Sheet-metal shops load flat sheet onto laser-cutting tables and take the remainders off again, many times a shift. Two people with hooks and gloves are slow at it, and thin sheet bends and slips. These shops need a vacuum sheet lifter that hangs from their existing 1 t hoist, so that one operator can pick, steer and set down every common format.

The sheet may be dry or lightly oiled, and the air carries cutting dust. Stacks are seldom level. Each hoist has a 220 V single-phase supply beside it, but no compressed air. The lifter must never drop a sheet because the power fails. Between jobs it is parked beside the machine.

The maker builds lifting gear. It has sawing, laser, folding, machining, welding and coating, and can buy castings, forgings, extrusions, mouldings, springs, rubber and electronics.

| Target or limit | Value |
|---|---|
| Rated load | 800 kg |
| Sheet formats | 2 x 1 m to 3 x 1.5 m |
| Support spread, 3 m sheet up to 10 mm thick | at least 2.5 m along, 0.7 m across |
| Grip at the lowest permitted vacuum (EN 13155) | twice the rated load |
| After a power failure | holds 5 minutes, warns by sound and light |
| Unevenness of the stack | up to 25 mm |
| Parked length | at most 2.4 m |
| Height, sheet to top | at most 850 mm |
| Own mass | at most 130 kg |
| Opening for the hoist hook | at least 50 x 80 mm |
| Steering | hands outside the edge of a centred 1.5 m sheet |
| Change of format | one person, one common tool, 200 N by hand at most |
| Volume | 200 a year |
| Works cost | about €3,000, dedicated tooling under €8,000 |

# The design

**Eight places to hold one sheet**

The rated 800 kg weighs 7.85 kN. In steel, a 3 x 1.5 m sheet of that mass is about 23 mm thick, so the same lifter meets both limp sheet and stiff plate. With my estimate of 120 kg for the lifter, the hook carries (800 + 120) x 9.81 = 9.0 kN, within the 1 t hoist.

I set the vacuum alarm at -77 kPa. To hold twice the load there, four cups would each need an effective diameter of 255 mm, and would leave long unsupported spans in thin sheet. Eight need 180 mm, so I use eight, in four rows of two. Shared evenly, each carries 981 N.

A 200 mm cup looks large enough. Its lip first seals at 192 mm, which at 77 kPa gives 2.2 kN, 2.3 times the load. But the thin lip lies flat under vacuum, and I estimate that it then holds on only 160 mm: 1.55 kN, or 1.6 times. That would miss the target. A cup of about 225 mm should do on dry sheet with an even load, but stiff plate, lifted as permitted below, puts up to 1.1 kN on one cup. Twice that takes 2.2 kN / 77 kPa = 0.029 m², an effective 191 mm. I therefore make the cup 240 mm across: at the same ratio it holds on 192 mm, which gives 2.2 kN. The eight weigh some 3 kg more than the smaller ones, and the stops of arms and holders keep them 10 mm apart. The ratio is an estimate, so I measure the pull-off on the first cups, dry and oiled. Until then a factor of two can't be declared at 800 kg.

The cup is nitrile on a 5 mm steel plate. Eight studs inside it stop thin sheet from dishing. At 1,600 a year it earns a compression mould, the only mould that the tooling budget has to bear.

**A long reach that parks short**

A fixed beam with supports 2.5 m apart is already too long to park. I therefore make the beam telescopic: an 80 x 6 mm square centre tube with a 65 x 5 mm slide in each end. Motors could drive the slides, but the cost aim rules them out for a setting changed between jobs.

Each slide moves 228 mm and keeps 402 mm in the beam. The two tubes nearly meet in the middle when closed, so more overlap would cost stroke. At full reach the outer cups are 1.28 m from the centre, 0.65 m beyond the beam's mouth. Two cups give 1.96 kN x 0.65 m = 1.27 kN m there, about 61 MPa in the slide. The tail presses on the roof with 1.27 / 0.40 = 3.2 kN and the mouth takes 5.1 kN, before the extension's own weight. That is why the centre tube has a 6 mm wall. I still estimate 140 MPa locally at the mouth. A stroke of 380 mm would keep only 250 mm in the beam and put 8.2 kN on the mouth: at twice the load that means 440 MPa, in steel that yields at 355.

The slide runs greased on the beam's floor. Only 3 mm is left above it, so rollers would need a smaller, weaker slide. A ground pad at the tail and dressed side strips take up the play. The pad is 202 mm long and ends the stroke against a screw in the roof; with a short pad the screw would have to sit where the portal covers the beam. A spring plunger with a 12 mm pin enters one of four 14 mm holes, 76 mm apart. I estimate a push of 130 N.

The outer section is 80 mm square too, so every crossarm hangs from the same folded 5 mm strap. The cups sit 41.5 mm to one side of a strap 50 mm wide, so they try to tip it with 1.96 kN x (41.5 - 25) mm = 32 N m. Two M8 bolts at 8 N m press with about 5 kN each, 24 mm from the beam's middle; at a friction of 0.15 on two faces they resist 72 N m. Each cup holder is a collar on the 50 x 3 mm arm, clamped by one M8 bolt. All these bolts take the same 13 mm spanner.

**Landing softly, hanging hard**

Each cup hangs on a ball that tilts 10 degrees, below a stem with 30 mm of upward travel. A spring of 3.8 N/mm, preloaded by 9 mm, cushions the landing. Stems and cups, about 17 kg, rest on the sheet themselves. The other 103 kg put 103 x 9.81 / 8 = 126 N on each spring, so the lifter settles about 24 mm on a level stack. A spigot ends the travel before the coils close.

In the lift, each stem's head rests on its bush and the spring carries none of the load. This is simple and can't sag, but it doesn't share load between cups. Thin sheet bends to follow the beam. Stiff plate doesn't: at full reach I estimate up to 1.7 kN on an inner cup, which holds only 1.3 times that. Plate over 12 mm is therefore lifted only with the extensions in and the arms about 440 and 770 mm from the middle. There I estimate at most 1.1 kN on any cup. Someone will forget this, and the cup then holds 1.3 times its load, not twice. That stays open: full reach needs larger cups, or a lower rated load marked on the slides, and the model has neither yet.

**Air that outlasts the mains**

The hook lug stands on a portal of 80 x 4 mm tube. I put the pump box inside the portal, because elsewhere on the beam it would block a crossarm and hang off balance. The box is 170 mm high, which keeps the portal low.

A separate vacuum tank would need room and brackets. The portal is hollow already, so I weld it airtight and gain about 5.5 litres. A check valve shuts off the pump when power fails. From the pump's restart point of -81 kPa to the alarm, the reservoir can take in 4/101 x 5.5 = 0.22 litres of free air. The five minutes therefore depend on the leak past the cups.

The pump, slide valve, switches and fittings are bought. A 12 V battery feeds the sounder and red lamp when the mains fails. The alarm also sounds for a moment at each pick, until the vacuum reaches -79 kPa. There is no low-battery lamp, so the operator pulls the plug with the cups on a sheet before each shift.

The handlebar stands 813 mm from the beam's centre, 63 mm outside a centred 1.5 m sheet. The valve sits nearer, about 100 mm inside the edge.

Hose is 10 mm polyurethane, with slack loops for every slide. The loops hang about 50 mm above the lips, and the frame sinks 30 mm at most.

**Making and opening it**

At 200 a year I saw tube, laser-cut and fold plate, and turn the round parts. Castings would need patterns, and would not replace the long tubes. Load-bearing tubes are S355, plates mostly S235. The frame is welded, leak-tested and powder-coated. The inner crossarms go on first, because the plunger nuts later trap them. Then come the extensions, stop screws, plungers and outer arms, followed by holders, cups, pump box, handle and hoses.

The water trap and breaker are reached from outside. For anything else, four screws free the box and, with the hoses behind it pulled off, it slides forward onto the handle.

**Where it stands**

- Rated load: the structure is sized for 800 kg; to be proof-loaded. At twice the load and full reach I estimate about 275 MPa at the beam's mouth, below the 355 MPa at which its steel yields. Fatigue over many lifts a shift is still to be worked out.
- Formats: met; the eight cups close up to about 1.8 x 0.5 m and open far enough for 3 x 1.5 m.
- Remainders: not shown. One cup over a cut vents all eight; each needs a shut-off valve, which the model lacks.
- Support spread: met, for sheet up to 12 mm. The cups' centres reach 2.56 m by 0.83 m, against 2.5 m by 0.7 m, and the outer lips stay on a 3 m sheet.
- Grip: on dry sheet 2.23 / 0.98 = 2.3 times by estimate with an even load, but not shown under stiff plate. There 2.2 / 1.1 = 2.0 times leaves no room for error, and the 1.1 kN has still to take in the scatter in the stems' heights. Missed on oily sheet, where the cup holds less and stiff plate leaves nothing to spare: the pull-off there must first show how much larger the cup or how much lower the load has to be, and the model has no such change yet.
- Power failure: sound and light are provided; five minutes to be tested. Cups that together leak more than about 0.22 / 5 = 0.044 litres a minute need a larger reservoir.
- Uneven stack: not certain yet. The stems have 30 mm of travel, but with one cup over a hollow the lifter's weight has to press the other seven up. Springs of 5.2 N/mm would give way by only about 19 mm. At 3.8 N/mm and 9 mm preload, 25 mm takes 7 x 3.8 x 34 = 904 N of the lifter's 1,010 N. That spares only 10% of an estimated weight, which the springs' tolerance can use up, so the lifter is weighed and the spring rate worked out again before the springs are ordered.
- Parked length: met, 2.11 m over the beam, or 2.35 m over the cups if the outer arms are left at their outer stops; 2.4 m is allowed.
- Height: met, 768 of 850 mm.
- Mass: 120 kg estimated from the parts, to be weighed; 10 kg more would still pass.
- Hook opening: met, 58 x 90 mm for 50 x 80 mm.
- Steering: met for the grips, 63 mm outside the edge. The valve needs a reach of about 100 mm over the sheet, so it has to move out to the handlebar. It also lets go at a single pull, and has no latch against that yet.
- Change of format: one spanner, met; hand force to be tested.
- Cutting dust: a 40 micron filter guards reservoir and pump. The slide valve and vacuum switches lie ahead of it, so they are to be tested in dust.
- Volume and cost: not costed; parts and labour have to be priced against €3,000, the tooling against €8,000. Stock tube, hand setting, the portal as tank and a single mould serve it; the hand-fitted pads and strips work against it.

design.py (build123d, millimetres) builds the pieces and their assembly, and ends with product, the parts list, where each made piece names the folder of its shop programs. Its other words: bodies: what moves as one, the first standing still; joins: how the copies of a body hold; joints: a tree, each at 0 in the pose drawn; stops: copies that meet at the end of a range; springs: their two ends; cables: drawn only; order: each copy with the way it comes from, and how far; show: about six seconds of the product at work; stands: false if it is held, hung or bolted down; mounted: what a wall, door or bench holds; carries: the load of its use; yearly: how many are made in a year; spec: the ratings, loads, sizes and flows of such a product; drives: what moves each axis; tools: tool points with their payload. Part 1 of 3:

FILE: design.py
"""Telescopic vacuum sheet lifter: 800 kg, eight sprung cups, mains pump box, slide valve on the handle."""

import math

from build123d import *


# ---------------------------------------------------------------- threads and hose
PITCH = {3: 0.5, 4: 0.7, 5: 0.8, 6: 1, 8: 1.25}  # ISO metric coarse
CLEAR = {3: 3.4, 4: 4.5, 5: 5.5, 6: 6.6, 8: 9}  # ISO 273 clearance holes
G14, G14_PITCH, G14_CORE = 13.16, 1.337, 11.8  # ISO 228 G1/4
G18, G18_PITCH, G18_CORE = 9.73, 0.907, 8.8  # ISO 228 G1/8
FINE, FINE_PITCH, FINE_CORE, UNDERCUT_D, UNDERCUT_W = 12, 1.25, 10.8, 10.2, 2.5  # ISO M12 x 1.25, of stem and ball
DRILL_POINT = 118
HOSE, PILOT_HOSE, LEAD = 10, 6, 8  # polyurethane 10 x 6.5 and 6 x 4; mains lead 3 x 1.5 mm2

# ---------------------------------------------------------------- the sheet that hangs from the cups
SHEET_L, SHEET_W, SHEET_T = 1940, 1100, 6
SHEET_AT = (-20, -35)
LIP_Z = SHEET_T
CLEARED = 150  # how far the hoist takes the cups off the sheet

# ---------------------------------------------------------------- beam
BEAM, BEAM_WALL, BEAM_R = 80, 4, 6
BEAM_Z = LIP_Z + 222
BEAM_TOP, BEAM_UNDER = BEAM_Z + BEAM / 2, BEAM_Z - BEAM / 2
SEAM_X, END_L, CAP_T = 632, 420, 3
CENTRE_WALL, CENTRE_R = 6, 8  # the centre beam's mouth bears about 5.6 kN at full reach
WEEP_X, WEEP_D = 192, 6  # lets the air out while the beam is welded and stoved
SLIDE, SLIDE_WALL, SLIDE_R, SLIDE_L, SLIDE_TAIL = 65, 5, 7, 880, 2  # telescope tube; its running faces are left bare and greased
SLIDE_GAP = BEAM - 2 * CENTRE_WALL - SLIDE  # above it: it lies on the beam's floor
SLIDE_Z = BEAM_Z - SLIDE_GAP / 2
STOP_X, PIN_X = 403, 600  # two stop screws in the roof: the tail pad meets the inner; the outer backs it up, and holds the slide down on landing
STOP_D, STOP_PITCH, STOP_THREAD_L, STOP_NOSE, STOP_L, STOP_KEY, STOP_BORE = 18, 1.5, 5.5, 16, 8.2, 8, 8.2  # grease goes in through its socket
STOP_CLEAR = 0.4  # each is run down on the slide and locked a quarter turn back
STROKE, STEPS, INDEX_HOLE = 228, 3, 14  # 402 stay in the beam at full stroke; the holes' play takes up the scatter of tube and weld
INDEX_XS = [PIN_X - SLIDE_TAIL - k * STROKE / STEPS for k in range(STEPS + 1)]
PIN_D, PIN_LIFT, PIN_GUIDED, PIN_ROD = 12, 12, 10, 8  # spring index plunger in the beam's back wall
LOCK_D, LOCK_PITCH, LOCK_THREAD_L, LOCK_L, LOCK_AF, LOCK_NUT = 20, 1.5, 25, 35, 22, (30, 10)
KNOB_D, KNOB_NECK, KNOB_L, KNOB_HEAD = 31, 16, 26, 10
TAIL_PAD, TAIL_PAD_L, TAIL_PAD_T, TAIL_FORK = 50, 202, 2.7, STOP_NOSE + 2  # it carries the moment, ends the stroke and is ground to fit its beam
TAIL_BRIDGE = STOP_X - STOP_NOSE / 2 - STROKE - SLIDE_TAIL
SIDE_STRIP_L, SIDE_STRIP_W, SIDE_STRIP_T, SIDE_STRIP_Z = 620, 14, 1.2, -17  # once welded on they are dressed to 0.3 of play a side in their own beam
FLOOR_PACKER_L, FLOOR_PACKER_W, FLOOR_PACKER_T = 240, 40, CENTRE_WALL - BEAM_WALL  # packers set the end section flush with the beam
PACKER_L, PACKER_W, PACKER_Y, PACKER_T = 50, 16, 17, SLIDE_GAP + FLOOR_PACKER_T  # of sheet picked for the batch of tube, dressed to a light drive fit under the roof
END_SCREW, END_SCREW_HEAD, END_SCREW_XS = 6, 10, (65, 410)  # M6 heads on the end section's back keep its arm on it, and its cups off the inner arm's
PLUG_D, PLUG_XS = 25, (45, 125, 205)  # plug welds through the end section's floor

# ---------------------------------------------------------------- portal and lug
PORTAL_W, PORTAL_H = 590, 334
PORTAL_TOP, LEG_X = BEAM_TOP + PORTAL_H, (PORTAL_W - BEAM) / 2
SLEEVE, SLEEVE_WALL, SLEEVE_L = 90, 4, 100
SLEEVE_PLUGS = (50, 38)  # four plug welds through its floor
SLEEVE_Z = BEAM_UNDER - SLEEVE_WALL + SLEEVE / 2  # the beam lies on the sleeve's floor
LEG_FOOT = SLEEVE_Z + SLEEVE / 2
LEG_L = PORTAL_TOP - BEAM / 2 - LEG_FOOT  # to the middle of the mitre
PLATE_T = 10
GUSSET_L, GUSSET_H, GUSSET_NOSE = 85, 55, 3
PAD_L, PAD_W = 294, 60
LUG_T, LUG_W, LUG_H, LUG_R = 12, 256, 162, 55
EYE_W, EYE_H, EYE_Z, EYE_EDGE = 58, 90, 84, 2  # slot for the hoist hook, its edges chamfered
BOSS_D, BOSS_L, BOSS_HOLE = 21.8, 24, 22  # G1/4 weld boss
TANK_PORT_Z, TANK_BOSS_OUT = 60, 12  # the sealed portal is the vacuum reservoir
DRAIN_Z = 16  # a drain plug at the foot of each leg
INLET_X, INLET_PITCH = 80, 140  # mains inlet on the back of the beam

# ---------------------------------------------------------------- crossarms and holders
ARM, ARM_WALL, ARM_R, ARM_L = 50, 3, 4.5, 944
ARM_XS = (-803, -448, 438, 735)
BUSH_SIDES = (-1, 1, -1, 1)
STRAP_T, STRAP_R, STRAP_W, STRAP_PLAY, ARM_GAP = 5, 5, 50, 2, 2
STRAP_IN, STRAP_H = BEAM + STRAP_PLAY, BEAM + ARM_GAP
ARM_Y, ARM_Z = STRAP_PLAY / 2, BEAM_UNDER - ARM_GAP - ARM / 2
COLLAR, COLLAR_WALL, COLLAR_R, COLLAR_L = 60, 4, 6, 50
COLLAR_SHIFT = (COLLAR - 2 * COLLAR_WALL - ARM) / 2  # it hangs on the arm and its bolt draws it to one side
ROW_Y = 380
BUSH_D, BUSH_L, BUSH_BORE, BUSH_FLANGE, BUSH_FLANGE_T = 25, 64, 16, 28, 2
BUSH_X = COLLAR / 2 + BUSH_D / 2 - COLLAR_SHIFT
BUSH_Z = LIP_Z + 123
CLAMP_L = 25
STRAP_BOLT_L, STRAP_BOLT_Z = 20, 24  # two at the back, near the beam's corners: they grip 70 N m against the 32 of the cups' offset
WELD_NUT_AF, WELD_NUT_H, WELD_NUT_PILOT, WELD_NUT_PILOT_H, WELD_NUT_HOLE = 14, 6.5, 10.4, 0.9, 10.5  # DIN 929 M8
HOLDER_STOP_YS = (95, 445)  # M6 heads under the arm end each holder's travel
ARM_TIE_Y = 61
CLIP_BORE, CLIP_T, CLIP_W, CLIP_REACH = 16, 1, 10, 22  # the hose runs freely through it, and lies below a holder that stands against it
UNION_HOLE, UNION_FOOT, UNION_D, UNION_ARM = 14, 4.5, 18, 26
UNION_DROP = UNION_FOOT + UNION_D / 2 - 1
UNION_SCREWS = ((UNION_HOLE, UNION_HOLE), (-UNION_HOLE, -UNION_HOLE))

# ---------------------------------------------------------------- stem, swivel and cup (heights from the ball's centre, the cup's from its lip)
PIVOT = 29
PIVOT_Z = LIP_Z + PIVOT
TRAVEL, TILT = 30, 10
BALL_R, BALL_TOP, BALL_UNDER, BALL_PLAY = 15, 12, -9, 0.1
BALL_PIN, BALL_PIN_R, BALL_PIN_DEPTH = 3, 8.8, 4
NECK_D, NECK_END = 18, -6
SWIVEL_D, SWIVEL_UNDER, SWIVEL_TOP = 38, 17, 36
SPIGOT_D, SPIGOT_TOP = 18.5, BUSH_Z - TRAVEL - PIVOT_Z  # guides the spring and ends the stem's travel
AIR_D, AIR_TOP, PORT_Z, PORT_TAP, PORT_DEPTH, PORT_TURN = 6, 28, 27, 9, 17, 25
STEM_D, STEM_HEAD = 15.8, 10
STEM_AF = 25
STEM_L = BUSH_L + TRAVEL
STEM_THREAD_L, STEM_TAP, STEM_DRILL = 18, 21, 25
SPRING_D, SPRING_WIRE, SPRING_COILS, SPRING_FREE = 25, 2.4, 7.5, 67  # 3.8 N/mm
SPRING_L = BUSH_Z - PIVOT_Z - SWIVEL_TOP
HUB_D, HUB_TOP, HUB_UNDER, HUB_MOUTH = 65, 12, -12, 24
HUB_SPIGOT_D, HUB_SPIGOT_L = 56, 3.4  # the shoulder squeezes the cup's 4 mm of rubber by 15%
HUB_BORE, GROOVE_W, SEAL_BORE, SEAL_CORD = 33.2, 2.8, 29.5, 2
HUB_PCD, HUB_TAP, HUB_DRILL = 44, 13, 16  # four M6
SEAT_D, SEAT_BORE = 33, 22
CUP_D, CUP_H, CROWN_D, LIP_T, LIP_LAND, LIP_ROOT = 240, 21, 160, 2, 4, 8
CUP_PLATE_D, CUP_PLATE_T, CUP_PLATE_HOLE, CUP_SKIN, CUP_EYE = 150, 5, 8, 4, 60
CUP_PLATE_Z = PIVOT + HUB_UNDER - CUP_PLATE_T
CUP_STUDS, CUP_STUD_D, CUP_STUD_PCD, CUP_STUD_GAP = 8, 12, 110, 1  # they keep thin sheet from dishing

# ---------------------------------------------------------------- handle (lengths along the rails from their feet)
RAIL_W, RAIL_H, RAIL_WALL, RAIL_R, RAIL_L = 20, 40, 2, 3, 790
RAIL_X, RAIL_RISE = 160, 5
FOOT_W, FOOT_H, FOOT_T, FOOT_HOLES = 66, 52, 6, (44, 24)
FOOT_Y, FOOT_Z = -BEAM / 2 - PLATE_T, BEAM_Z - 8
CROSS_AT, CROSS_L = 559, 2 * RAIL_X - RAIL_W
HANDLEBAR_AT, HANDLEBAR_D, HANDLEBAR_WALL, HANDLEBAR_L, HANDLEBAR_HOLE = 760, 22, 2, 580, 22.5
HANDLEBAR_PLAY = (HANDLEBAR_HOLE - HANDLEBAR_D) / 2  # the bar lies on the floor of its holes
GRIP_D, GRIP_L, GRIP_X, RING_D, RING_W, GRIP_END = 31, 104, 173, 35, 8, 4
VALVE_D, VALVE_STOP, VALVE_HEX, VALVE_STROKE, VALVE_SLEEVE_D, VALVE_SLEEVE_L = 22, 3, 10, 12, 37, 42
VALVE_L = VALVE_STOP + VALVE_SLEEVE_L + VALVE_STROKE + VALVE_HEX
TIES_AT, TIE_W, TIE_T, BAR_TIE_X = (230, 440, 660), 4, 1, 72
FITTING_L = 22

# ---------------------------------------------------------------- pump box (heights from its underside)
BOX_W, BOX_D, BOX_H, BOX_T, BOX_R, BOX_PLAY = 330, 290, 170, 1.5, 1.5, 0.4
TRAY_T, TRAY_R, TRAY_LIP, TRAY_EAR_H, EAR_L = 3, 3, 18, 46, 150
RUBBER_FOOT_D, RUBBER_FOOT_H, RUBBER_FEET = 20, 8, (280, 236)
BOX_Z = BEAM_TOP + TRAY_T + RUBBER_FOOT_H
TRAY_IN, CHASSIS_W, CHASSIS_H = BOX_W + 2 * BOX_PLAY, BOX_W - 2 * BOX_T - 2 * BOX_PLAY, BOX_H - BOX_T
RETURN, CHASSIS_EAR_H, RELIEF_W, RELIEF_L, CORNER_NOTCH = 33, 38, 2, 4.5, 3
SIDE_SCREW_YS, SIDE_SCREW_Z, LID_HOLE = (-52, 52), 24, 4
LID_SCREWS = [(x, y) for y in (-122, 122) for x in (-100, 0, 100)] + [(x, y) for y in (-88, 88) for x in (-154, 154)]
TONGUE_W, TONGUE_L = 16, 65  # the return flanges reach under the screws at the lid's ends
VENT_L, VENT_W, VENT_Y, VENT_Z, VENT_PITCH, VENT_ROWS = 88, 4, 74, 44, 10, 9
CARRY_D, CARRY_SPAN, CARRY_H, CARRY_R, CARRY_TAP = 8, 118, 32, 12, 10
GAUGE_AT, GAUGE_D, GAUGE_BEZEL, GAUGE_HOLE = (76, 110), 50, 57, 50.5
BUTTON_XS, BUTTON_Z, BUTTON_HOLE, BUTTON_L = (16, 76, 136), 44, 22.3, 44  # IEC 60947-5-1 panel holes
LEGEND_W, LEGEND_H, LEGEND_Z = 27, 12, 19
METER_AT, METER_W, METER_H, METER_DEPTH, METER_SCREWS = (-65, 124), 58, 27, 24, ((-40, 24), (40, -24))
SIDE_CLIP_AT = (-55, 158)  # the supply hose comes forward along the cover's right side
CLINCH = {3: (4.2, 6.3, 1.5), 4: (5.4, 7.9, 2), 5: (6.4, 8.7, 2)}  # hole, body, height
PUMP_AT, PUMP_FEET, MOUNT_D, MOUNT_H, PUMP_AXIS, PUMP_PORT_Z = (-70, 78), (110, 70), 20, 15, 52, 116
MANIFOLD, MANIFOLD_L, MANIFOLD_X, MANIFOLD_Z = 40, 130, 26, 112
ALARM_PORT, SENSE_PORT, TANK_PORT, FILTER_PORT = 18, 50, 80, 112  # along the manifold: two on the cup side, two on the reservoir's
MANIFOLD_SCREWS, MANIFOLD_TAP, MANIFOLD_SPUR, GALLERY_D, FITTING_HOLE = ((32, 12), (96, -12)), 10, 17, 9, 22
SOUNDER_AT, SOUNDER_D, SOUNDER_DEPTH, SOUNDER_NUT_H = (-65, 135), 30, 22, 6  # in the back wall
BREAKER_AT, BREAKER, BREAKER_NECK, BREAKER_NUT = (100, 26), (22, 28, 40), 12, (18, 6)  # in the back wall, reset from outside
NECK_PLAY = 0.3  # of a threaded neck in its panel hole
GLAND_AT, GLAND_HOLE = (42, 32), 16.2
EARTH_AT, STUD_L, STUD_FLANGE, TOOTHED_T, NUT_H = (10, 5), 16, 1, 0.6, 4.7
LID_EARTH_AT, BEAM_EARTH_AT = (-60, -70), (185, BEAM_Z - 20)
DIN_AT, DIN_L, DIN_SCREWS = (-85, -50), 136, 120  # EN 60715 top-hat rail
SUPPLY_X, RELAY_X, MODULE, MODULE_L, MODULE_H = -91, -118, 17.5, 86, 62
BATTERY_AT, BATTERY, FUSE_HOLDER = (124, -18), (43, 97, 52), (14, 44, 12)
BATTERY_STRAP_W, BATTERY_FOOT, BATTERY_SCREWS, BATTERY_WING_W, BATTERY_WING_H = 20, 20, 122, 30, 14
BOARD_AT, BOARD_L, BOARD_W, BOARD_T, BOARD_HOLES, STANDOFF_L = (44, -46), 96, 60, 1.6, (86, 50), 10
BOARD_SOCKETS = {"J1": (-31, 24, 2, "NV"), "J7": (-16, 23, 2, "XH"), "J3": (-4, 23, 2, "PH"), "J10": (8, 23, 2, "XH"), "J9": (20, 23, 3, "PH"),
                 "J2": (32, 24.5, 2, "VH"), "J6": (-30, -23, 3, "XH"), "J4": (-13, -23, 2, "XH"), "J8": (2, -23, 4, "XH"),
                 "J5": (25, -23, 2, "XH")}  # pin 1, poles and JST series: supply, battery, alarm switch and arming switch each have a plug of their own
SOCKET_PITCH = {"PH": 2, "XH": 2.5, "VH": 3.96, "NV": 5}

UP = (Align.CENTER, Align.CENTER, Align.MIN)
DOWN = (Align.CENTER, Align.CENTER, Align.MAX)


# ================================================================ sketches and small features
def tube_section(w, h, wall, r):
    with BuildSketch() as section:
        RectangleRounded(w, h, r)
        RectangleRounded(w - 2 * wall, h - 2 * wall, r - wall, mode=Mode.SUBTRACT)
    return section.sketch


def folded_section(middle, t, r):
    """Sheet of thickness t along a middle line, with inside radius r at each corner."""
    with BuildSketch() as section:
        with BuildLine():
            FilletPolyline(*middle, radius=r + t / 2)
        trace(line_width=t)
    return section.sketch


def hexagon(across_flats):
    with BuildSketch() as section:
        RegularPolygon(across_flats / 2, 6, major_radius=False)
    return section.sketch


def drilling(d, depth, thread=0, thread_depth=0):
    """What a drill and a tap take out, from z = 0 downward."""
    point = d / 2 / math.tan(math.radians(DRILL_POINT / 2))
    mouth = [(thread / 2, 0), (thread / 2, -thread_depth), (d / 2, -thread_depth)] if thread else [(d / 2, 0)]
    with BuildPart(mode=Mode.PRIVATE) as hole:
        with BuildSketch(Plane.XZ):
            Polygon((0, -depth - point), (d / 2, -depth), *mouth[::-1], (0, 0), align=None)
        revolve(axis=Axis.Z)
    return hole.part


def rims(part, radius, z):
    """The circular edges of that radius at that height."""
    return [e for e in part.edges().filter_by(GeomType.CIRCLE) if abs(e.radius - radius) < 1e-4 and abs(e.arc_center.Z - z) < 1e-4]


def grid(spans):
    return [(sx * spans[0] / 2, sy * spans[1] / 2) for sx in (-1, 1) for sy in (-1, 1)]


def toward(at, way):
    """A place whose z axis points that way."""
    return Plane(origin=at, z_dir=way).location


# ================================================================ beam, portal and lug
def make_centre_beam():
    with BuildPart() as beam:
        extrude(Plane.YZ * tube_section(BEAM, BEAM, CENTRE_WALL, CENTRE_R), SEAM_X, both=True)
        with Locations(*[(side * x, 0, BEAM / 2) for side in (-1, 1) for x in (STOP_X, PIN_X)]):
            Cylinder(STOP_D / 2, CENTRE_WALL, align=DOWN, mode=Mode.SUBTRACT)
        with Locations(*[toward((side * PIN_X, BEAM / 2, 0), (0, 1, 0)) for side in (-1, 1)]):
            Cylinder(LOCK_D / 2, CENTRE_WALL, align=DOWN, mode=Mode.SUBTRACT)
        with Locations(*[(x, y, -BEAM / 2) for x, y in UNION_SCREWS]):
            Cylinder(1.5, CENTRE_WALL, align=UP, mode=Mode.SUBTRACT)
        with Locations(*[toward((INLET_X + side * INLET_PITCH / 2, BEAM / 2, 0), (0, 1, 0)) for side in (-1, 1)]):
            Cylinder(2, CENTRE_WALL, align=DOWN, mode=Mode.SUBTRACT)
        with Locations(toward((WEEP_X, -BEAM / 2, 0), (0, -1, 0))):
            Cylinder(WEEP_D / 2, CENTRE_WALL, align=DOWN, mode=Mode.SUBTRACT)
    return beam.part


def make_portal_sleeve():
    with BuildPart() as sleeve:
        extrude(Plane.YZ * tube_section(SLEEVE, SLEEVE, SLEEVE_WALL, BEAM_R), SLEEVE_L / 2, both=True)
        with Locations(*[(x, y, -SLEEVE / 2) for x, y in grid(SLEEVE_PLUGS)]):
            Cylinder(PLUG_D / 2, SLEEVE_WALL, align=UP, mode=Mode.SUBTRACT)
    return sleeve.part


def make_portal_leg():
    with BuildPart() as leg:
        extrude(tube_section(BEAM, BEAM, BEAM_WALL, BEAM_R), LEG_L + BEAM)
        split(bisect_by=Plane(origin=(0, 0, LEG_L), z_dir=(1, 0, 1)), keep=Keep.BOTTOM)
        with Locations(toward((0, BEAM / 2, DRAIN_Z), (0, 1, 0))):
            Cylinder(BOSS_HOLE / 2, BEAM_WALL, align=DOWN, mode=Mode.SUBTRACT)
    return leg.part


def make_port_leg():
    with BuildPart() as leg:
        extrude(tube_section(BEAM, BEAM, BEAM_WALL, BEAM_R), LEG_L + BEAM)
        split(bisect_by=Plane(origin=(0, 0, LEG_L), z_dir=(-1, 0, 1)), keep=Keep.BOTTOM)
        with Locations(*[toward((0, BEAM / 2, z), (0, 1, 0)) for z in (DRAIN_Z, TANK_PORT_Z)]):
            Cylinder(BOSS_HOLE / 2, BEAM_WALL, align=DOWN, mode=Mode.SUBTRACT)
    return leg.part


def make_portal_top():
    with BuildPart() as top:
        extrude(Plane.YZ * tube_section(BEAM, BEAM, BEAM_WALL, BEAM_R), PORTAL_W / 2 + BEAM, both=True)
        for side in (-1, 1):
            split(bisect_by=Plane(origin=(side * LEG_X, 0, 0), z_dir=(side, 0, -1)), keep=Keep.BOTTOM)
    return top.part


def make_gusset():
    with BuildPart() as gusset:
        with BuildSketch():
            Polygon((0, 0), (0, -GUSSET_H), (GUSSET_NOSE, -GUSSET_H), (GUSSET_L, -GUSSET_NOSE), (GUSSET_L, 0), align=None)
        extrude(amount=PLATE_T)
    return gusset.part


def make_lug_pad():
    with BuildPart() as pad:
        with BuildSketch():
            RectangleRounded(PAD_L, PAD_W, 2)
        extrude(amount=PLATE_T)
    return pad.part


def make_lug():
    crown = Vector(0, LUG_H - LUG_R)
    toe = Vector(LUG_W / 2, 3)
    turn = math.atan2(toe.Y - crown.Y, toe.X) + math.acos(LUG_R / (toe - crown).length)
    shoulder = crown + Vector(math.cos(turn), math.sin(turn)) * LUG_R
    with BuildPart() as lug:
        with BuildSketch():
            with BuildLine():
                Polyline((-shoulder.X, shoulder.Y), (-toe.X, toe.Y), (-toe.X, 0), (toe.X, 0), toe, shoulder)
                ThreePointArc(shoulder, (0, LUG_H), (-shoulder.X, shoulder.Y))
            make_face()
        extrude(amount=LUG_T)
        with BuildSketch():
            with Locations((0, EYE_Z)):
                SlotOverall(EYE_H, EYE_W, rotation=90)
        extrude(amount=LUG_T, mode=Mode.SUBTRACT)
        chamfer([e for f in lug.faces().filter_by(Plane.XY) for e in f.inner_wires()[0].edges()], EYE_EDGE)
    return lug.part


def make_handle_pad():
    with BuildPart() as pad:
        with BuildSketch():
            RectangleRounded(FOOT_W, FOOT_H, 3)
            with Locations(*grid(FOOT_HOLES)):
                Circle(4, mode=Mode.SUBTRACT)
        extrude(amount=PLATE_T)
    return pad.part


def make_box_tray():
    half, mid = (TRAY_IN + TRAY_T) / 2, TRAY_T / 2
    with BuildPart() as tray:
        extrude(Plane.XZ * folded_section([(-half, TRAY_EAR_H), (-half, mid), (half, mid), (half, TRAY_EAR_H)], TRAY_T, TRAY_R), BOX_D / 2, both=True)
        with BuildSketch(Plane.YZ):
            with Locations(*[(side * (EAR_L + BOX_D) / 2, TRAY_LIP) for side in (-1, 1)]):
                Rectangle(BOX_D, TRAY_EAR_H, align=(Align.CENTER, Align.MIN))
            with Locations(*[(y, TRAY_T + RUBBER_FOOT_H + SIDE_SCREW_Z) for y in SIDE_SCREW_YS]):
                Circle(CLEAR[6] / 2)
        extrude(amount=BOX_W, both=True, mode=Mode.SUBTRACT)
        fillet(tray.edges().filter_by(Axis.X).group_by(Axis.Z)[-1], 4)
    return tray.part


def make_port_boss():
    with BuildPart() as boss:
        Cylinder(BOSS_D / 2, BOSS_L, align=DOWN)
        chamfer(boss.edges().filter_by(GeomType.CIRCLE), 0.5)
        Hole(G14 / 2)
    return boss.part


# ================================================================ telescopic extension
def make_end_section():
    with BuildPart() as end:
        extrude(Plane.YZ * tube_section(BEAM, BEAM, BEAM_WALL, BEAM_R), END_L)
        with Locations(*[(x, 0, -BEAM / 2) for x in PLUG_XS]):
            Cylinder(PLUG_D / 2, BEAM_WALL, align=UP, mode=Mode.SUBTRACT)
        with Locations(*[toward((x, BEAM / 2, 0), (0, 1, 0)) for x in END_SCREW_XS]):
            Cylinder(END_SCREW / 2, BEAM_WALL, align=DOWN, mode=Mode.SUBTRACT)
    return end.part


def make_left_end_section():
    with BuildPart() as end:
        add(make_end_section())
        mirror(about=Plane.YZ, mode=Mode.REPLACE)
    return end.part


def make_slide_tube():
    with BuildPart() as tube:
        extrude(Plane.YZ * tube_section(SLIDE, SLIDE, SLIDE_WALL, SLIDE_R), SLIDE_L)
        with Locations(*[toward((x, 0, SLIDE_GAP / 2), (0, 1, 0)) for x in INDEX_XS]):  # through both webs: one tube for left and right
            Hole(INDEX_HOLE / 2)
    return tube.part


def make_tail_pad():
    """A fork: its prongs bear on the roof either side of the stop screw, and its bridge meets the screw."""
    with BuildPart() as pad:
        with BuildSketch():
            RectangleRounded(TAIL_PAD_L, TAIL_PAD, 2, align=(Align.MIN, Align.CENTER))
            with Locations((TAIL_BRIDGE, 0)):
                RectangleRounded(TAIL_PAD, TAIL_FORK, 2, align=(Align.MIN, Align.CENTER), mode=Mode.SUBTRACT)
        extrude(amount=TAIL_PAD_T)
    return pad.part


def strip(length, width, thickness):
    with BuildPart() as plate:
        with BuildSketch():
            RectangleRounded(length, width, 2)
        extrude(amount=thickness)
    return plate.part


def make_side_strip():
    return strip(SIDE_STRIP_L, SIDE_STRIP_W, SIDE_STRIP_T)


def make_packer():
    return strip(PACKER_L, PACKER_W, PACKER_T)


def make_floor_packer():
    return strip(FLOOR_PACKER_L, FLOOR_PACKER_W, FLOOR_PACKER_T)


def make_beam_cap():
    with BuildPart() as cap:
        with BuildSketch():
            RectangleRounded(BEAM, BEAM, BEAM_R)
        extrude(amount=CAP_T)
    return cap.part


def make_stop_screw():
    """Headless, so that the straps pass over it; its nose is square, so that the tail pad can't ride under it."""
    with BuildPart() as screw:
        Cylinder(STOP_D / 2, STOP_THREAD_L, align=DOWN)
        chamfer(rims(screw, STOP_D / 2, -STOP_THREAD_L), 0.5)
        Cylinder(STOP_NOSE / 2, STOP_L, align=DOWN)
        Hole(STOP_BORE / 2)
        extrude(hexagon(STOP_KEY), -STOP_L, mode=Mode.SUBTRACT)
    return screw.part


# ================================================================ crossarm and cup holder
def make_crossarm():
    with BuildPart() as arm:
        extrude(Plane.XZ * tube_section(ARM, ARM, ARM_WALL, ARM_R), ARM_L / 2, both=True)
        with Locations(*[(x, y, -ARM / 2) for x, y in UNION_SCREWS]):
            Cylinder(1.5, ARM_WALL, align=UP, mode=Mode.SUBTRACT)
        with Locations(*[(0, side * y, -ARM / 2) for side in (-1, 1) for y in HOLDER_STOP_YS]):
            Cylinder(END_SCREW / 2, ARM_WALL, align=UP, mode=Mode.SUBTRACT)
    return arm.part


def make_arm_cap():
    with BuildPart() as cap:
        with BuildSketch():
            RectangleRounded(ARM, ARM, ARM_R)
        extrude(amount=CAP_T)
    return cap.part


def make_arm_strap():
    half, top = (STRAP_IN + STRAP_T) / 2, STRAP_H + STRAP_T / 2
    with BuildPart() as strap:
        extrude(Plane.YZ * folded_section([(-half, 0), (-half, top), (half, top), (half, 0)], STRAP_T, STRAP_R), STRAP_W / 2, both=True)
        with Locations(*[toward((0, STRAP_IN / 2, ARM_GAP + BEAM / 2 + side * STRAP_BOLT_Z), (0, 1, 0)) for side in (-1, 1)]):
            Cylinder(WELD_NUT_HOLE / 2, STRAP_T, align=UP, mode=Mode.SUBTRACT)
    return strap.part


def make_holder_collar():
    with BuildPart() as collar:
        extrude(Plane.XZ * tube_section(COLLAR, COLLAR, COLLAR_WALL, COLLAR_R), COLLAR_L / 2, both=True)
        with Locations(toward((-COLLAR / 2, 0, 0), (-1, 0, 0))):
            Cylinder(WELD_NUT_HOLE / 2, COLLAR_WALL, align=DOWN, mode=Mode.SUBTRACT)
    return collar.part


def make_guide_bush():
    with BuildPart() as bush:
        Cylinder(BUSH_D / 2, BUSH_L, align=UP)
        Cylinder(BUSH_FLANGE / 2, BUSH_FLANGE_T, align=UP)
        Hole(BUSH_BORE / 2)
        chamfer(rims(bush, BUSH_D / 2, BUSH_L) + rims(bush, BUSH_BORE / 2, BUSH_L), 0.5)
    return bush.part


# ================================================================ stem, swivel and cup
def make_stem():
    corner = STEM_AF / 2 / math.cos(math.radians(30))
    with BuildPart() as stem:
        Cylinder(corner, STEM_HEAD, align=UP)
        chamfer(rims(stem, corner, STEM_HEAD), 1.5)
        extrude(hexagon(STEM_AF), STEM_HEAD, mode=Mode.INTERSECT)
        Cylinder(STEM_D / 2, STEM_L, align=DOWN)
        Cylinder(UNDERCUT_D / 2, STEM_L + UNDERCUT_W, align=DOWN)
        with Locations((0, 0, -STEM_L - UNDERCUT_W)):
            Cylinder(FINE / 2, STEM_THREAD_L - UNDERCUT_W, align=DOWN)
        chamfer(rims(stem, FINE / 2, -STEM_L - STEM_THREAD_L), 0.9)
        chamfer(rims(stem, STEM_D / 2, -STEM_L), 0.5)
    return stem.part


def make_stem_spring():
    with BuildPart() as spring:
        Cylinder(SPRING_D / 2, SPRING_L, align=UP)
        Hole(SPRING_D / 2 - SPRING_WIRE)
    return spring.part


def make_swivel():
    steps = [(FINE, NECK_END, BALL_TOP - UNDERCUT_W), (UNDERCUT_D, BALL_TOP - UNDERCUT_W, BALL_TOP),
             (NECK_D, BALL_TOP, SWIVEL_UNDER), (SWIVEL_D, SWIVEL_UNDER, SWIVEL_TOP), (SPIGOT_D, SWIVEL_TOP, SPIGOT_TOP)]
    with BuildPart() as swivel:
        for d, low, high in steps:
            with Locations((0, 0, low)):
                Cylinder(d / 2, high - low, align=UP)
        chamfer(rims(swivel, FINE / 2, NECK_END), 0.9)
        chamfer(rims(swivel, SWIVEL_D / 2, SWIVEL_TOP), 0.5)
        with Locations((0, 0, SPIGOT_TOP)):
            add(drilling(FINE_CORE, STEM_DRILL, FINE, STEM_TAP), mode=Mode.SUBTRACT)
        with Locations(toward((0, 0, NECK_END), (0, 0, -1))):
            add(drilling(AIR_D, AIR_TOP - NECK_END), mode=Mode.SUBTRACT)
        with Locations(toward((0, SWIVEL_D / 2, PORT_Z), (0, 1, 0))):
            add(drilling(G18_CORE, PORT_DEPTH, G18, PORT_TAP), mode=Mode.SUBTRACT)
    return swivel.part


def make_swivel_ball():
    with BuildPart() as ball:
        Sphere(BALL_R)
        split(bisect_by=Plane.XY.offset(BALL_TOP), keep=Keep.BOTTOM)
        split(bisect_by=Plane.XY.offset(BALL_UNDER), keep=Keep.TOP)
        Hole(FINE / 2)
        with Locations(*[toward((0, side * BALL_PIN_R, BALL_UNDER), (0, 0, -1)) for side in (-1, 1)]):  # for a pin spanner
            add(drilling(BALL_PIN, BALL_PIN_DEPTH), mode=Mode.SUBTRACT)
    return ball.part


def make_cup_hub():
    with BuildPart() as hub:
        with Locations((0, 0, HUB_TOP)):
            Cylinder(HUB_D / 2, HUB_TOP - HUB_UNDER - HUB_SPIGOT_L, align=DOWN)
            Cylinder(HUB_SPIGOT_D / 2, HUB_TOP - HUB_UNDER, align=DOWN)
        Hole(HUB_MOUTH / 2)
        Sphere(BALL_R + BALL_PLAY, mode=Mode.SUBTRACT)
        with Locations((0, 0, HUB_UNDER)):
            Cylinder(HUB_BORE / 2, GROOVE_W / 2 - HUB_UNDER, align=UP, mode=Mode.SUBTRACT)
        chamfer(rims(hub, HUB_D / 2, HUB_TOP) + rims(hub, HUB_BORE / 2, HUB_UNDER) + rims(hub, HUB_SPIGOT_D / 2, HUB_UNDER), 0.5)
        with Locations(toward((0, 0, HUB_UNDER), (0, 0, -1))):
            with PolarLocations(HUB_PCD / 2, 4):
                add(drilling(5, HUB_DRILL, 6, HUB_TAP), mode=Mode.SUBTRACT)
    return hub.part


def make_ball_seat():
    with BuildPart() as seat:
        with Locations((0, 0, HUB_UNDER)):
            Cylinder(SEAT_D / 2, -GROOVE_W / 2 - HUB_UNDER, align=UP)
        Hole(SEAT_BORE / 2)
        Sphere(BALL_R + BALL_PLAY, mode=Mode.SUBTRACT)
    return seat.part


def make_cup_plate():
    with BuildPart() as plate:
        with BuildSketch():
            Circle(CUP_PLATE_D / 2)
            Circle(CUP_PLATE_HOLE / 2, mode=Mode.SUBTRACT)
            with PolarLocations(HUB_PCD / 2, 4):
                Circle(CLEAR[6] / 2, mode=Mode.SUBTRACT)
        extrude(amount=CUP_PLATE_T)
    return plate.part


def make_suction_cup():
    rim, crown, ceiling = CUP_D / 2, CROWN_D / 2, CUP_PLATE_Z - CUP_SKIN
    with BuildPart() as cup:
        with BuildSketch(Plane.XZ) as section:
            Polygon((CUP_EYE / 2 - 0.3, CUP_PLATE_Z), (CUP_EYE / 2, ceiling), (crown - 9, ceiling), (crown - 3, LIP_ROOT - 4), (rim - LIP_LAND, 0), (rim, 0),
                    (rim - 0.2, LIP_T), (crown + 0.5, LIP_ROOT), (crown, CUP_H), (HUB_SPIGOT_D / 2 + 0.5, CUP_H), (HUB_SPIGOT_D / 2 + 0.3, CUP_H - CUP_SKIN),
                    (CUP_PLATE_D / 2, CUP_H - CUP_SKIN), (CUP_PLATE_D / 2, CUP_PLATE_Z), align=None)
            fillet([v for v in section.vertices() if crown - 0.1 < v.X < crown + 1], 4)
        revolve(axis=Axis.Z)
        with Locations((0, 0, CUP_STUD_GAP)):
            with PolarLocations(CUP_STUD_PCD / 2, CUP_STUDS):
                Cone(CUP_STUD_D / 2 - 1, CUP_STUD_D / 2, ceiling - CUP_STUD_GAP, align=UP)
    return cup.part


# ================================================================ handle
def make_handle_rail():
    rise = math.radians(RAIL_RISE)
    with BuildPart() as rail:
        extrude(Plane.YZ.offset(-RAIL_H) * tube_section(RAIL_W, RAIL_H, RAIL_WALL, RAIL_R), RAIL_L + RAIL_H)
        split(bisect_by=Plane(origin=(0, 0, 0), z_dir=(math.cos(rise), 0, -math.sin(rise))), keep=Keep.TOP)
        with Locations(toward((HANDLEBAR_AT, 0, HANDLEBAR_PLAY), (0, 1, 0))):
            Hole(HANDLEBAR_HOLE / 2)
    return rail.part


def make_rail_foot():
    with BuildPart() as foot:
        with BuildSketch():
            RectangleRounded(FOOT_W, FOOT_H, 3)
            with Locations(*grid(FOOT_HOLES)):
                Circle(CLEAR[8] / 2, mode=Mode.SUBTRACT)
        extrude(amount=FOOT_T)
    return foot.part


def make_rail_cap():
    with BuildPart() as cap:
        with BuildSketch():
            RectangleRounded(RAIL_W, RAIL_H, RAIL_R)
        extrude(amount=CAP_T)
    return cap.part


def make_crosspiece():
    with BuildPart() as cross:
        extrude(Plane.XZ * tube_section(RAIL_W, RAIL_H, RAIL_WALL, RAIL_R), CROSS_L / 2, both=True)
        with Locations(toward((0, 0, 0), (1, 0, 0))):
            Hole(BOSS_HOLE / 2)
    return cross.part


def make_handlebar():
    with BuildPart() as bar:
        Cylinder(HANDLEBAR_D / 2, HANDLEBAR_L)
        Hole(HANDLEBAR_D / 2 - HANDLEBAR_WALL)
    return bar.part


# ================================================================ pump box
def floor_holes():
    """(x, y, diameter) of the holes in the chassis floor."""
    return ([(PUMP_AT[0] + x, PUMP_AT[1] + y, CLEAR[5]) for x, y in grid(PUMP_FEET)]
            + [(x, y, CLINCH[4][0]) for x, y in floor_nuts()]
            + [(BOARD_AT[0] + x, BOARD_AT[1] + y, CLINCH[3][0]) for x, y in grid(BOARD_HOLES)])


def floor_nuts():
    return ([(DIN_AT[0] + side * DIN_SCREWS / 2, DIN_AT[1]) for side in (-1, 1)]
            + [(BATTERY_AT[0], BATTERY_AT[1] + side * BATTERY_SCREWS / 2) for side in (-1, 1)])


def front_holes():
    """(x, height, diameter) of the round holes in the front panel."""
    return ([(*GAUGE_AT, GAUGE_HOLE)] + [(x, BUTTON_Z, BUTTON_HOLE) for x in BUTTON_XS]
            + [(METER_AT[0] + x, METER_AT[1] + z, CLEAR[3]) for x, z in METER_SCREWS])


def back_holes():
    return ([(*GLAND_AT, GLAND_HOLE), (*SOUNDER_AT, SOUNDER_D + NECK_PLAY), (*BREAKER_AT, BREAKER_NECK + NECK_PLAY)]
            + [(MANIFOLD_X + x, MANIFOLD_Z, FITTING_HOLE) for x in (SENSE_PORT, TANK_PORT, FILTER_PORT)]
            + [(MANIFOLD_X + x, MANIFOLD_Z + z, CLEAR[5]) for x, z in MANIFOLD_SCREWS])


def vents():
    return [(side * VENT_Y, VENT_Z + row * VENT_PITCH) for side in (-1, 1) for row in range(VENT_ROWS)]


def make_box_chassis():
    y, mid, top, x = (BOX_D - BOX_T) / 2, BOX_T / 2, CHASSIS_H - BOX_T / 2, (CHASSIS_W - BOX_T) / 2
    lip = BOX_D / 2 - RETURN
    with BuildPart() as chassis:
        extrude(Plane.YZ * folded_section([(-lip, top), (-y, top), (-y, mid), (y, mid), (y, top), (lip, top)], BOX_T, BOX_R), CHASSIS_W / 2, both=True)
        with BuildSketch(Plane.XY.offset(CHASSIS_H)):
            with Locations(*grid((CHASSIS_W - 2 * CORNER_NOTCH - TONGUE_W, BOX_D - TONGUE_L - RETURN))):
                Rectangle(TONGUE_W, TONGUE_L - RETURN)
        extrude(amount=-BOX_T)
        with BuildSketch(Plane.XZ):  # the walls' top corners clear the cover's bends
            with Locations(*[(side * CHASSIS_W / 2, CHASSIS_H) for side in (-1, 1)]):
                Rectangle(2 * CORNER_NOTCH, 2 * CORNER_NOTCH)
        extrude(amount=BOX_D, both=True, mode=Mode.SUBTRACT)
        with GridLocations(CHASSIS_W, 0, 2, 1):
            Box(2 * RELIEF_L, EAR_L + 2 * RELIEF_W, 4 * BOX_T, mode=Mode.SUBTRACT)
        extrude(Plane.XZ * folded_section([(-x, CHASSIS_EAR_H), (-x, mid), (x, mid), (x, CHASSIS_EAR_H)], BOX_T, BOX_R), EAR_L / 2, both=True)
        with BuildSketch():
            for u, v, d in floor_holes():
                with Locations((u, v)):
                    Circle(d / 2)
        extrude(amount=BOX_T, mode=Mode.SUBTRACT)
        with BuildSketch(Plane.XZ):
            for u, v, d in front_holes():
                with Locations((u, v)):
                    Circle(d / 2)
            with Locations(METER_AT):
                RectangleRounded(METER_W, METER_H, 1)
        extrude(amount=BOX_D, mode=Mode.SUBTRACT)
        with BuildSketch(Plane.XZ):
            for u, v, d in back_holes():
                with Locations((u, v)):
                    Circle(d / 2)
        extrude(amount=-BOX_D, mode=Mode.SUBTRACT)
        with Locations(*[toward((0, v, SIDE_SCREW_Z), (1, 0, 0)) for v in SIDE_SCREW_YS]):
            Hole(CLINCH[5][0] / 2)
        with Locations(*[(u, v, CHASSIS_H) for u, v in LID_SCREWS]):
            Cylinder(CLINCH[3][0] / 2, BOX_T, align=DOWN, mode=Mode.SUBTRACT)
    return chassis.part


def make_box_cover():
    x, top = (BOX_W - BOX_T) / 2, BOX_H - BOX_T / 2
    with BuildPart() as cover:
        extrude(Plane.XZ * folded_section([(-x, 0), (-x, top), (x, top), (x, 0)], BOX_T, BOX_R), BOX_D / 2, both=True)
        with BuildSketch(Plane.YZ):
            with Locations(*vents()):
                SlotOverall(VENT_L, VENT_W)
            with Locations(*[(y, SIDE_SCREW_Z) for y in SIDE_SCREW_YS]):
                Circle(CLEAR[6] / 2)
        extrude(amount=BOX_W, both=True, mode=Mode.SUBTRACT)
        with Locations(toward((BOX_W / 2, *SIDE_CLIP_AT), (1, 0, 0))):
            Cylinder(CLINCH[5][0] / 2, BOX_T, align=DOWN, mode=Mode.SUBTRACT)
        with BuildSketch(Plane.XY.offset(BOX_H)):
            with Locations(*LID_SCREWS):
                Circle(LID_HOLE / 2)
            with GridLocations(CARRY_SPAN, 0, 2, 1):
                Circle(CLEAR[5] / 2)
        extrude(amount=-BOX_T, mode=Mode.SUBTRACT)
    return cover.part


def make_carrying_handle():
    half = CARRY_SPAN / 2
    with BuildPart() as handle:
        with BuildLine(Plane.XZ):
            FilletPolyline((-half, 0), (-half, CARRY_H), (half, CARRY_H), (half, 0), radius=CARRY_R)
        with BuildSketch():
            with Locations((-half, 0)):
                Circle(CARRY_D / 2)
        sweep()
        with Locations(*[toward((side * half, 0, 0), (0, 0, -1)) for side in (-1, 1)]):
            add(drilling(4.2, CARRY_TAP + 2, 5, CARRY_TAP), mode=Mode.SUBTRACT)
    return handle.part


def manifold_holes():
    """(mouth, way out, drill, depth, thread, pitch, thread depth): ports, the cup-side gallery, the reservoir's gallery and two fixings."""
    half = MANIFOLD / 2
    ends = [((0, 0, 0), (-1, 0, 0)), ((MANIFOLD_L, 0, 0), (1, 0, 0))]
    ports = (ends + [((x, -half, 0), (0, -1, 0)) for x in (ALARM_PORT, SENSE_PORT, TANK_PORT, FILTER_PORT)]
             + [((x, half, 0), (0, 1, 0)) for x in (SENSE_PORT, TANK_PORT, FILTER_PORT)] + [((SENSE_PORT, 0, -half), (0, 0, -1))])
    return ([(*port, G14_CORE, MANIFOLD_SPUR, G14, G14_PITCH, MANIFOLD_TAP + 1) for port in ports]
            + [(*end, GALLERY_D, reach + GALLERY_D / 2, 0, 0, 0) for end, reach in zip(ends, (SENSE_PORT, MANIFOLD_L - TANK_PORT))]
            + [((x, half, z), (0, 1, 0), 4.2, MANIFOLD_TAP + 3, 5, PITCH[5], MANIFOLD_TAP) for x, z in MANIFOLD_SCREWS])


def make_manifold():
    with BuildPart() as manifold:
        Box(MANIFOLD_L, MANIFOLD, MANIFOLD, align=(Align.MIN, Align.CENTER, Align.CENTER))
        for mouth, way, d, depth, thread, _, thread_depth in manifold_holes():
            with Locations(toward(mouth, way)):
                add(drilling(d, depth, thread, thread_depth), mode=Mode.SUBTRACT)
    return manifold.part


def make_battery_strap():
    side, mid, top = BATTERY[1] / 2 + BOX_PLAY + BOX_T / 2, BOX_T / 2, BATTERY[2] + BOX_T / 2
    toe, wing, tip = side + BATTERY_FOOT, BATTERY[0] / 2 + BOX_PLAY + BOX_T / 2, BATTERY[2] + BOX_T - BATTERY_WING_H
    with BuildPart() as strap:
        extrude(Plane.YZ * folded_section([(-toe, mid), (-side, mid), (-side, top), (side, top), (side, mid), (toe, mid)], BOX_T, BOX_R), BATTERY_STRAP_W / 2, both=True)
        extrude(Plane.XZ * folded_section([(-wing, tip), (-wing, top), (wing, top), (wing, tip)], BOX_T, BOX_R), BATTERY_WING_W / 2, both=True)
        with GridLocations(0, BATTERY_SCREWS, 1, 2):
            Hole(CLEAR[4] / 2)
    return strap.part


def make_alarm_board():
    with BuildPart() as board:
        with BuildSketch():
            Rectangle(BOARD_L, BOARD_W)
            with Locations(*grid(BOARD_HOLES)):
                Circle(3.2 / 2, mode=Mode.SUBTRACT)
        extrude(amount=BOARD_T)
    return board.part


# ================================================================ standard parts
def make_hex_bolt(length):
    d, across, high = 8, 13, 5.3  # ISO 4017
    with BuildPart() as bolt:
        Cylinder(across * 0.58, high, align=UP)
        chamfer(rims(bolt, across * 0.58, high), across * 0.08)
        extrude(hexagon(across), high, mode=Mode.INTERSECT)
        Cylinder(d / 2, length, align=DOWN)
    return bolt.part


def make_cap_screw(d, length):
    head, key = {6: (10, 5), 8: (13, 6)}[d]
    with BuildPart() as screw:
        Cylinder(head / 2, d, align=UP)
        chamfer(rims(screw, head / 2, d), d / 12)
        Cylinder(d / 2, length, align=DOWN)
        extrude(Plane.XY.offset(d) * hexagon(key), -0.55 * d, mode=Mode.SUBTRACT)
    return screw.part


def make_button_screw(d, length):
    head, high, key = {3: (5.7, 1.65, 2), 4: (7.6, 2.2, 2.5), 5: (9.5, 2.75, 3)}[d]
    with BuildPart() as screw:
        with BuildSketch(Plane.XZ):
            with BuildLine():
                Polyline((head / 5, high), (0, high), (0, -length), (d / 2, -length), (d / 2, 0), (head / 2, 0), (head / 2, 0.15 * high))
                RadiusArc((head / 2, 0.15 * high), (head / 5, high), -0.6 * head)
            make_face()
        revolve(axis=Axis.Z)
        extrude(Plane.XY.offset(high) * hexagon(key), -0.6 * high, mode=Mode.SUBTRACT)
    return screw.part


def make_nut(d, across, high):
    with BuildPart() as nut:
        extrude(hexagon(across), high)
        Hole(d / 2)
    return nut.part


def make_weld_nut():
    with BuildPart() as nut:
        extrude(hexagon(WELD_NUT_AF), WELD_NUT_H)
        Cylinder(WELD_NUT_PILOT / 2, WELD_NUT_PILOT_H, align=DOWN)
        Hole(4)
    return nut.part


def make_lock_body():
    """The index plunger's threaded body; its nose lies on z = 0."""
    with BuildPart() as body:
        Cylinder(LOCK_D / 2, LOCK_THREAD_L, align=UP)
        chamfer(rims(body, LOCK_D / 2, 0), 1)
        extrude(Plane.XY.offset(LOCK_L) * hexagon(LOCK_AF), LOCK_THREAD_L - LOCK_L)
        Hole(PIN_ROD / 2 + 0.05)
        Cylinder(PIN_D / 2 + 0.05, PIN_GUIDED + PIN_LIFT, align=UP, mode=Mode.SUBTRACT)
    return body.part


def make_lock_pin():
    """The index plunger's pin and pull knob."""
    with BuildPart() as pin:
        with Locations((0, 0, -PIN_LIFT)):
            Cylinder(PIN_D / 2, PIN_LIFT + PIN_GUIDED, align=UP)
        chamfer(rims(pin, PIN_D / 2, -PIN_LIFT), 1)
        Cylinder(PIN_ROD / 2, LOCK_L, align=UP)
        with Locations((0, 0, LOCK_L + KNOB_L)):
            Cylinder(KNOB_NECK / 2, KNOB_L, align=DOWN)
            Cylinder(KNOB_D / 2, KNOB_HEAD, align=DOWN)
        fillet(rims(pin, KNOB_D / 2, LOCK_L + KNOB_L), 5)
        fillet(rims(pin, KNOB_D / 2, LOCK_L + KNOB_L - KNOB_HEAD), 2)
    return pin.part


def make_ring(bore, outside, high):
    with BuildPart() as ring:
        Cylinder(outside / 2, high, align=UP)
        Hole(bore / 2)
    return ring.part

def make_clinch_nut(d):
    shank, body, high = CLINCH[d]
    with BuildPart() as nut:
        Cylinder(body / 2, high, align=UP)
        Cylinder(shank / 2, 0.9, align=DOWN)
        Hole(d / 2)
    return nut.part


def make_earth_stud():
    with BuildPart() as stud:
        Cylinder(6.5 / 2, STUD_FLANGE, align=UP)
        Cylinder(2.5, STUD_L, align=UP)
    return stud.part


def make_ball_seal():
    with BuildPart() as seal:
        Torus((SEAL_BORE + SEAL_CORD) / 2, SEAL_CORD / 2)
    return seal.part


def make_rubber_foot():
    with BuildPart() as foot:
        Cone(0.42 * RUBBER_FOOT_D, RUBBER_FOOT_D / 2, RUBBER_FOOT_H, align=DOWN)
    return foot.part


def make_gland():
    with BuildPart() as gland:
        Cylinder(8, 8, align=DOWN)
        extrude(hexagon(19), 3.5)
        Cylinder(7.6, 5.5, align=UP)
        with Locations((0, 0, 5.5)):
            Cylinder(10.6, 19.5, align=UP)
        fillet(rims(gland, 10.6, 25), 3)
        Hole(LEAD / 2)
    return gland.part


# ================================================================ bought: air
def make_fitting(thread, hose):
    """Straight push-in fitting; the thread points to -z."""
    with BuildPart() as fitting:
        Cylinder(thread / 2, 8, align=DOWN)
        extrude(hexagon(17 if hose == HOSE else 14), 7)
        Cylinder(hose / 2 + 3, FITTING_L - 3, align=UP)
        Cylinder(hose / 2 + 1.5, FITTING_L, align=UP)
        Hole(min(hose - 2, thread - 3.7) / 2)
        with Locations((0, 0, FITTING_L)):
            Cylinder(hose / 2, 15, align=DOWN, mode=Mode.SUBTRACT)
    return fitting.part


def make_union(ways):
    """Push-in union on a mounting foot, which lies on z = 0."""
    with BuildPart() as union:
        with BuildSketch():
            RectangleRounded(2 * UNION_HOLE + 10, 2 * UNION_HOLE + 10, 5)
            with Locations(*UNION_SCREWS):
                Circle(CLEAR[3] / 2, mode=Mode.SUBTRACT)
        extrude(amount=-UNION_FOOT)
        with Locations(*[toward((0, 0, -UNION_DROP), way) for way in ways]):
            Cylinder(UNION_D / 2, UNION_ARM, align=UP)
        with Locations(*[toward((0, 0, -UNION_DROP), way) for way in ways]):
            Cylinder(HOSE / 2, UNION_ARM, align=UP, mode=Mode.SUBTRACT)
    return union.part


def make_hose_clip():
    """P-clip: its tab lies on z = 0 round the screw, and the hose runs along y."""
    outside = CLIP_BORE / 2 + CLIP_T
    with BuildPart() as clip:
        with BuildSketch(Plane.XZ):
            with Locations((-CLIP_W / 2 - 1, 0)):
                Rectangle(CLIP_REACH + CLIP_W / 2 + 1, CLIP_T, align=Align.MIN)
            with Locations((CLIP_REACH, outside)):
                Circle(outside)
                Circle(CLIP_BORE / 2, mode=Mode.SUBTRACT)
        extrude(amount=CLIP_W / 2, both=True)
        Hole(CLEAR[6] / 2)
    return clip.part


def make_port_plug():
    with BuildPart() as plug:
        Cylinder(G14 / 2, 8, align=DOWN)
        Cylinder(9, 4, align=UP)
        extrude(Plane.XY.offset(4) * hexagon(6), -6, mode=Mode.SUBTRACT)
    return plug.part


def make_valve_body():
    """Three-port hand slide valve: the cup port points to -z, the supply port to +z."""
    with BuildPart() as body:
        Cylinder(G14 / 2, 10, align=DOWN)
        extrude(hexagon(24), VALVE_STOP)
        Cylinder(VALVE_D / 2, VALVE_L, align=UP)
        extrude(Plane.XY.offset(VALVE_L) * hexagon(24), -VALVE_HEX)
        with Locations((0, 0, 24)):
            Cylinder(4, 34, align=DOWN, mode=Mode.SUBTRACT)
        with Locations((0, 0, VALVE_L)):
            Cylinder(4, VALVE_L - 29, align=DOWN, mode=Mode.SUBTRACT)
            Cylinder(G14 / 2, 11, align=DOWN, mode=Mode.SUBTRACT)
        with Locations(*[toward((0, 0, z), way) for z in (21, 32.5) for way in ((1, 0, 0), (0, 1, 0))]):
            Hole(2.4)
    return body.part


def make_valve_sleeve():
    r, bore, length = VALVE_SLEEVE_D / 2, VALVE_D / 2 + 0.05, VALVE_SLEEVE_L
    with BuildPart() as sleeve:
        with BuildSketch(Plane.XZ):
            with BuildLine():
                Polyline((r, 9), (r, 1), (r - 1, 0), (bore + 1.5, 0), (bore + 1.5, 10), (bore, 10), (bore, 14), (bore + 2.5, 14), (bore + 2.5, 33),
                         (bore, 33), (bore, length), (r - 3, length), (r, length - 3), (r, length - 9))
                ThreePointArc((r, length - 9), (r - 2.5, length / 2), (r, 9))
            make_face()
        revolve(axis=Axis.Z)
    return sleeve.part


def make_vacuum_pump():
    """Oil-free rocking piston pump: fan cowl, motor, crankcase, finned cylinder, head, capacitor and terminal box."""
    with BuildPart() as pump:
        with Locations(toward((-85, 0, PUMP_AXIS), (1, 0, 0))):
            Cylinder(46, 22, align=UP)
            Cylinder(43, 110, align=UP)
        with Locations(toward((20, 0, PUMP_AXIS), (1, 0, 0))):
            Cylinder(46, 65, align=UP)
        with GridLocations(PUMP_FEET[0], 0, 2, 1):
            Box(22, PUMP_FEET[1] + 22, 26, align=UP)
        with BuildSketch(Plane.YZ.offset(-85)):
            with Locations((0, PUMP_AXIS)):
                with PolarLocations(27, 12):
                    SlotOverall(24, 5)
        extrude(amount=4, mode=Mode.SUBTRACT)
        with Locations((55, 0, PUMP_AXIS)):
            Cylinder(27, 56, align=UP)
        for radius, start, length in ((43, -83, 17), (6.05, -66, 136), (24.3, -46, 57)):  # rooms of the fan, the shaft and the rotor
            with Locations(toward((start, 0, PUMP_AXIS), (1, 0, 0))):
                Cylinder(radius, length, align=UP, mode=Mode.SUBTRACT)
        with Locations(*[(55, 0, PUMP_AXIS + z) for z in (44, 50)]):
            Cylinder(31, 2, align=UP)
        with BuildSketch(Plane.XY.offset(PUMP_PORT_Z - 10)):
            with Locations((55, 0)):
                RectangleRounded(60, 60, 8)
        extrude(amount=22)
        with Locations(toward((-75, 12, PUMP_AXIS + 56), (1, 0, 0))):
            Cylinder(17, 55, align=UP)
        with Locations((-35, -42, PUMP_AXIS + 20)):
            Box(40, 20, 26, align=UP)
        with Locations(toward((55, -30, PUMP_PORT_Z), (0, -1, 0)), toward((25, 0, PUMP_PORT_Z), (-1, 0, 0))):
            Cylinder(G14 / 2, 12, align=DOWN, mode=Mode.SUBTRACT)
        with Locations(*grid(PUMP_FEET)):
            Cylinder(2.5, 12, align=UP, mode=Mode.SUBTRACT)
    return pump.part


def make_pump_rotor():
    with BuildPart() as rotor:
        for radius, start, length in ((6, -80, 149), (24, -45, 55), (13, -80, 11)):
            with Locations((0, 0, start)):
                Cylinder(radius, length, align=UP)
        with Locations((0, 0, -80)):
            with PolarLocations(26, 7):
                Box(28, 1.5, 11, align=UP)
    return rotor.part


def make_pump_mount():
    with BuildPart() as mount:
        Cylinder(MOUNT_D / 2, MOUNT_H, align=UP)
        Cylinder(2.5, MOUNT_H + 10, align=UP)
        Cylinder(2.5, 8, align=UP, mode=Mode.SUBTRACT)
    return mount.part


def make_check_valve():
    with BuildPart() as valve:
        Cylinder(G14 / 2, 9, align=DOWN)
        extrude(hexagon(19), 34)
        Hole(4)
        with Locations((0, 0, 34)):
            Cylinder(G14 / 2, 11, align=DOWN, mode=Mode.SUBTRACT)
    return valve.part


def make_silencer():
    with BuildPart() as silencer:
        Cylinder(G14 / 2, 8, align=DOWN)
        extrude(hexagon(15), 4)
        Cone(6.5, 4.5, 24, align=UP)
        Cylinder(3.5, 30, mode=Mode.SUBTRACT)
    return silencer.part


def make_vacuum_filter():
    """The outlet thread points to +y; the bowl hangs below the head."""
    with BuildPart() as bowl:
        with Locations(toward((0, 0, 0), (0, -1, 0))):
            Cylinder(G14 / 2, 9, align=DOWN)
            extrude(Plane.XZ * hexagon(17), 8)
        with Locations((0, -27, 0)):
            Box(38, 38, 26)
            Cylinder(17, 72, align=DOWN)
        fillet(rims(bowl, 17, -72), 10)
        with Locations((0, -27, 0)):  # drain cock
            Cylinder(5, 84, align=DOWN)
        with Locations(toward((0, -46, 0), (0, -1, 0))):
            Cylinder(4, 55, align=DOWN, mode=Mode.SUBTRACT)
            Cylinder(G14 / 2, 11, align=DOWN, mode=Mode.SUBTRACT)
    return bowl.part


def make_vacuum_switch():
    with BuildPart() as switch:
        Cylinder(G14 / 2, 9, align=DOWN)
        extrude(hexagon(24), 12)
        Cylinder(11.5, 42, align=UP)
        with Locations((0, 0, -9)):
            Cylinder(2, 14, align=UP, mode=Mode.SUBTRACT)
    return switch.part


def make_gauge_case():
    with BuildPart() as case:
        Cylinder(GAUGE_BEZEL / 2, 6, align=UP)
        fillet(rims(case, GAUGE_BEZEL / 2, 6), 2.5)
        Cylinder(GAUGE_D / 2, 26, align=DOWN)
        Cylinder(6, 44, align=DOWN)
        Cylinder(21.5, 6, align=UP, mode=Mode.SUBTRACT)
        with Locations((0, 0, -44)):
            Cylinder(PILOT_HOSE / 2, 14, align=UP, mode=Mode.SUBTRACT)
    return case.part


def make_gauge_dial():
    with BuildPart() as dial:
        Cylinder(21.5, 2, align=UP)
        with BuildSketch(Plane.XY.offset(2)):
            with PolarLocations(18, 11, start_angle=-45, angular_range=270, endpoint=True):
                Rectangle(4.5, 0.7)
            with PolarLocations(19, 10, start_angle=-31.5, angular_range=243, endpoint=True):
                Rectangle(2.5, 0.5)
        extrude(amount=-0.3, mode=Mode.SUBTRACT)
        Cylinder(0.75, 3, align=UP)  # the needle's arbor
    return dial.part


def make_gauge_needle():
    with BuildPart() as needle:
        with BuildSketch():
            Polygon((-7, -1.2), (17, -0.3), (17, 0.3), (-7, 1.2), align=None)
            Circle(2.2)
            Circle(0.75, mode=Mode.SUBTRACT)
        extrude(amount=1)
    return needle.part


def make_gauge_window():
    with BuildPart() as window:
        Cylinder(21.5, 1, align=UP)
    return window.part


# ================================================================ bought: electrics
def make_vacuum_controller():
    with BuildPart() as meter:
        with BuildSketch():
            RectangleRounded(90, 58, 3)
        extrude(amount=-METER_DEPTH)
        with BuildSketch():
            RectangleRounded(METER_W - 0.6, METER_H - 0.6, 1)
        extrude(amount=BOX_T + 1)
        with Locations((0, 0, BOX_T + 1)):
            Box(METER_W - 10, METER_H - 11, 1, mode=Mode.SUBTRACT)
        with Locations((20, 14, -METER_DEPTH)):
            Cylinder(6, 14, align=DOWN)
            Cylinder(PILOT_HOSE / 2, 14, align=DOWN, mode=Mode.SUBTRACT)
        with Locations(*METER_SCREWS):
            Cylinder(1.5, 9, align=DOWN, mode=Mode.SUBTRACT)
    return meter.part


def make_pilot_lamp():
    with BuildPart() as lamp:
        Cylinder(14.5, 12, align=UP)
        fillet(rims(lamp, 14.5, 12), 4)
        Cylinder(11, 18, align=DOWN)
        Cylinder(10, BUTTON_L, align=DOWN)
    return lamp.part
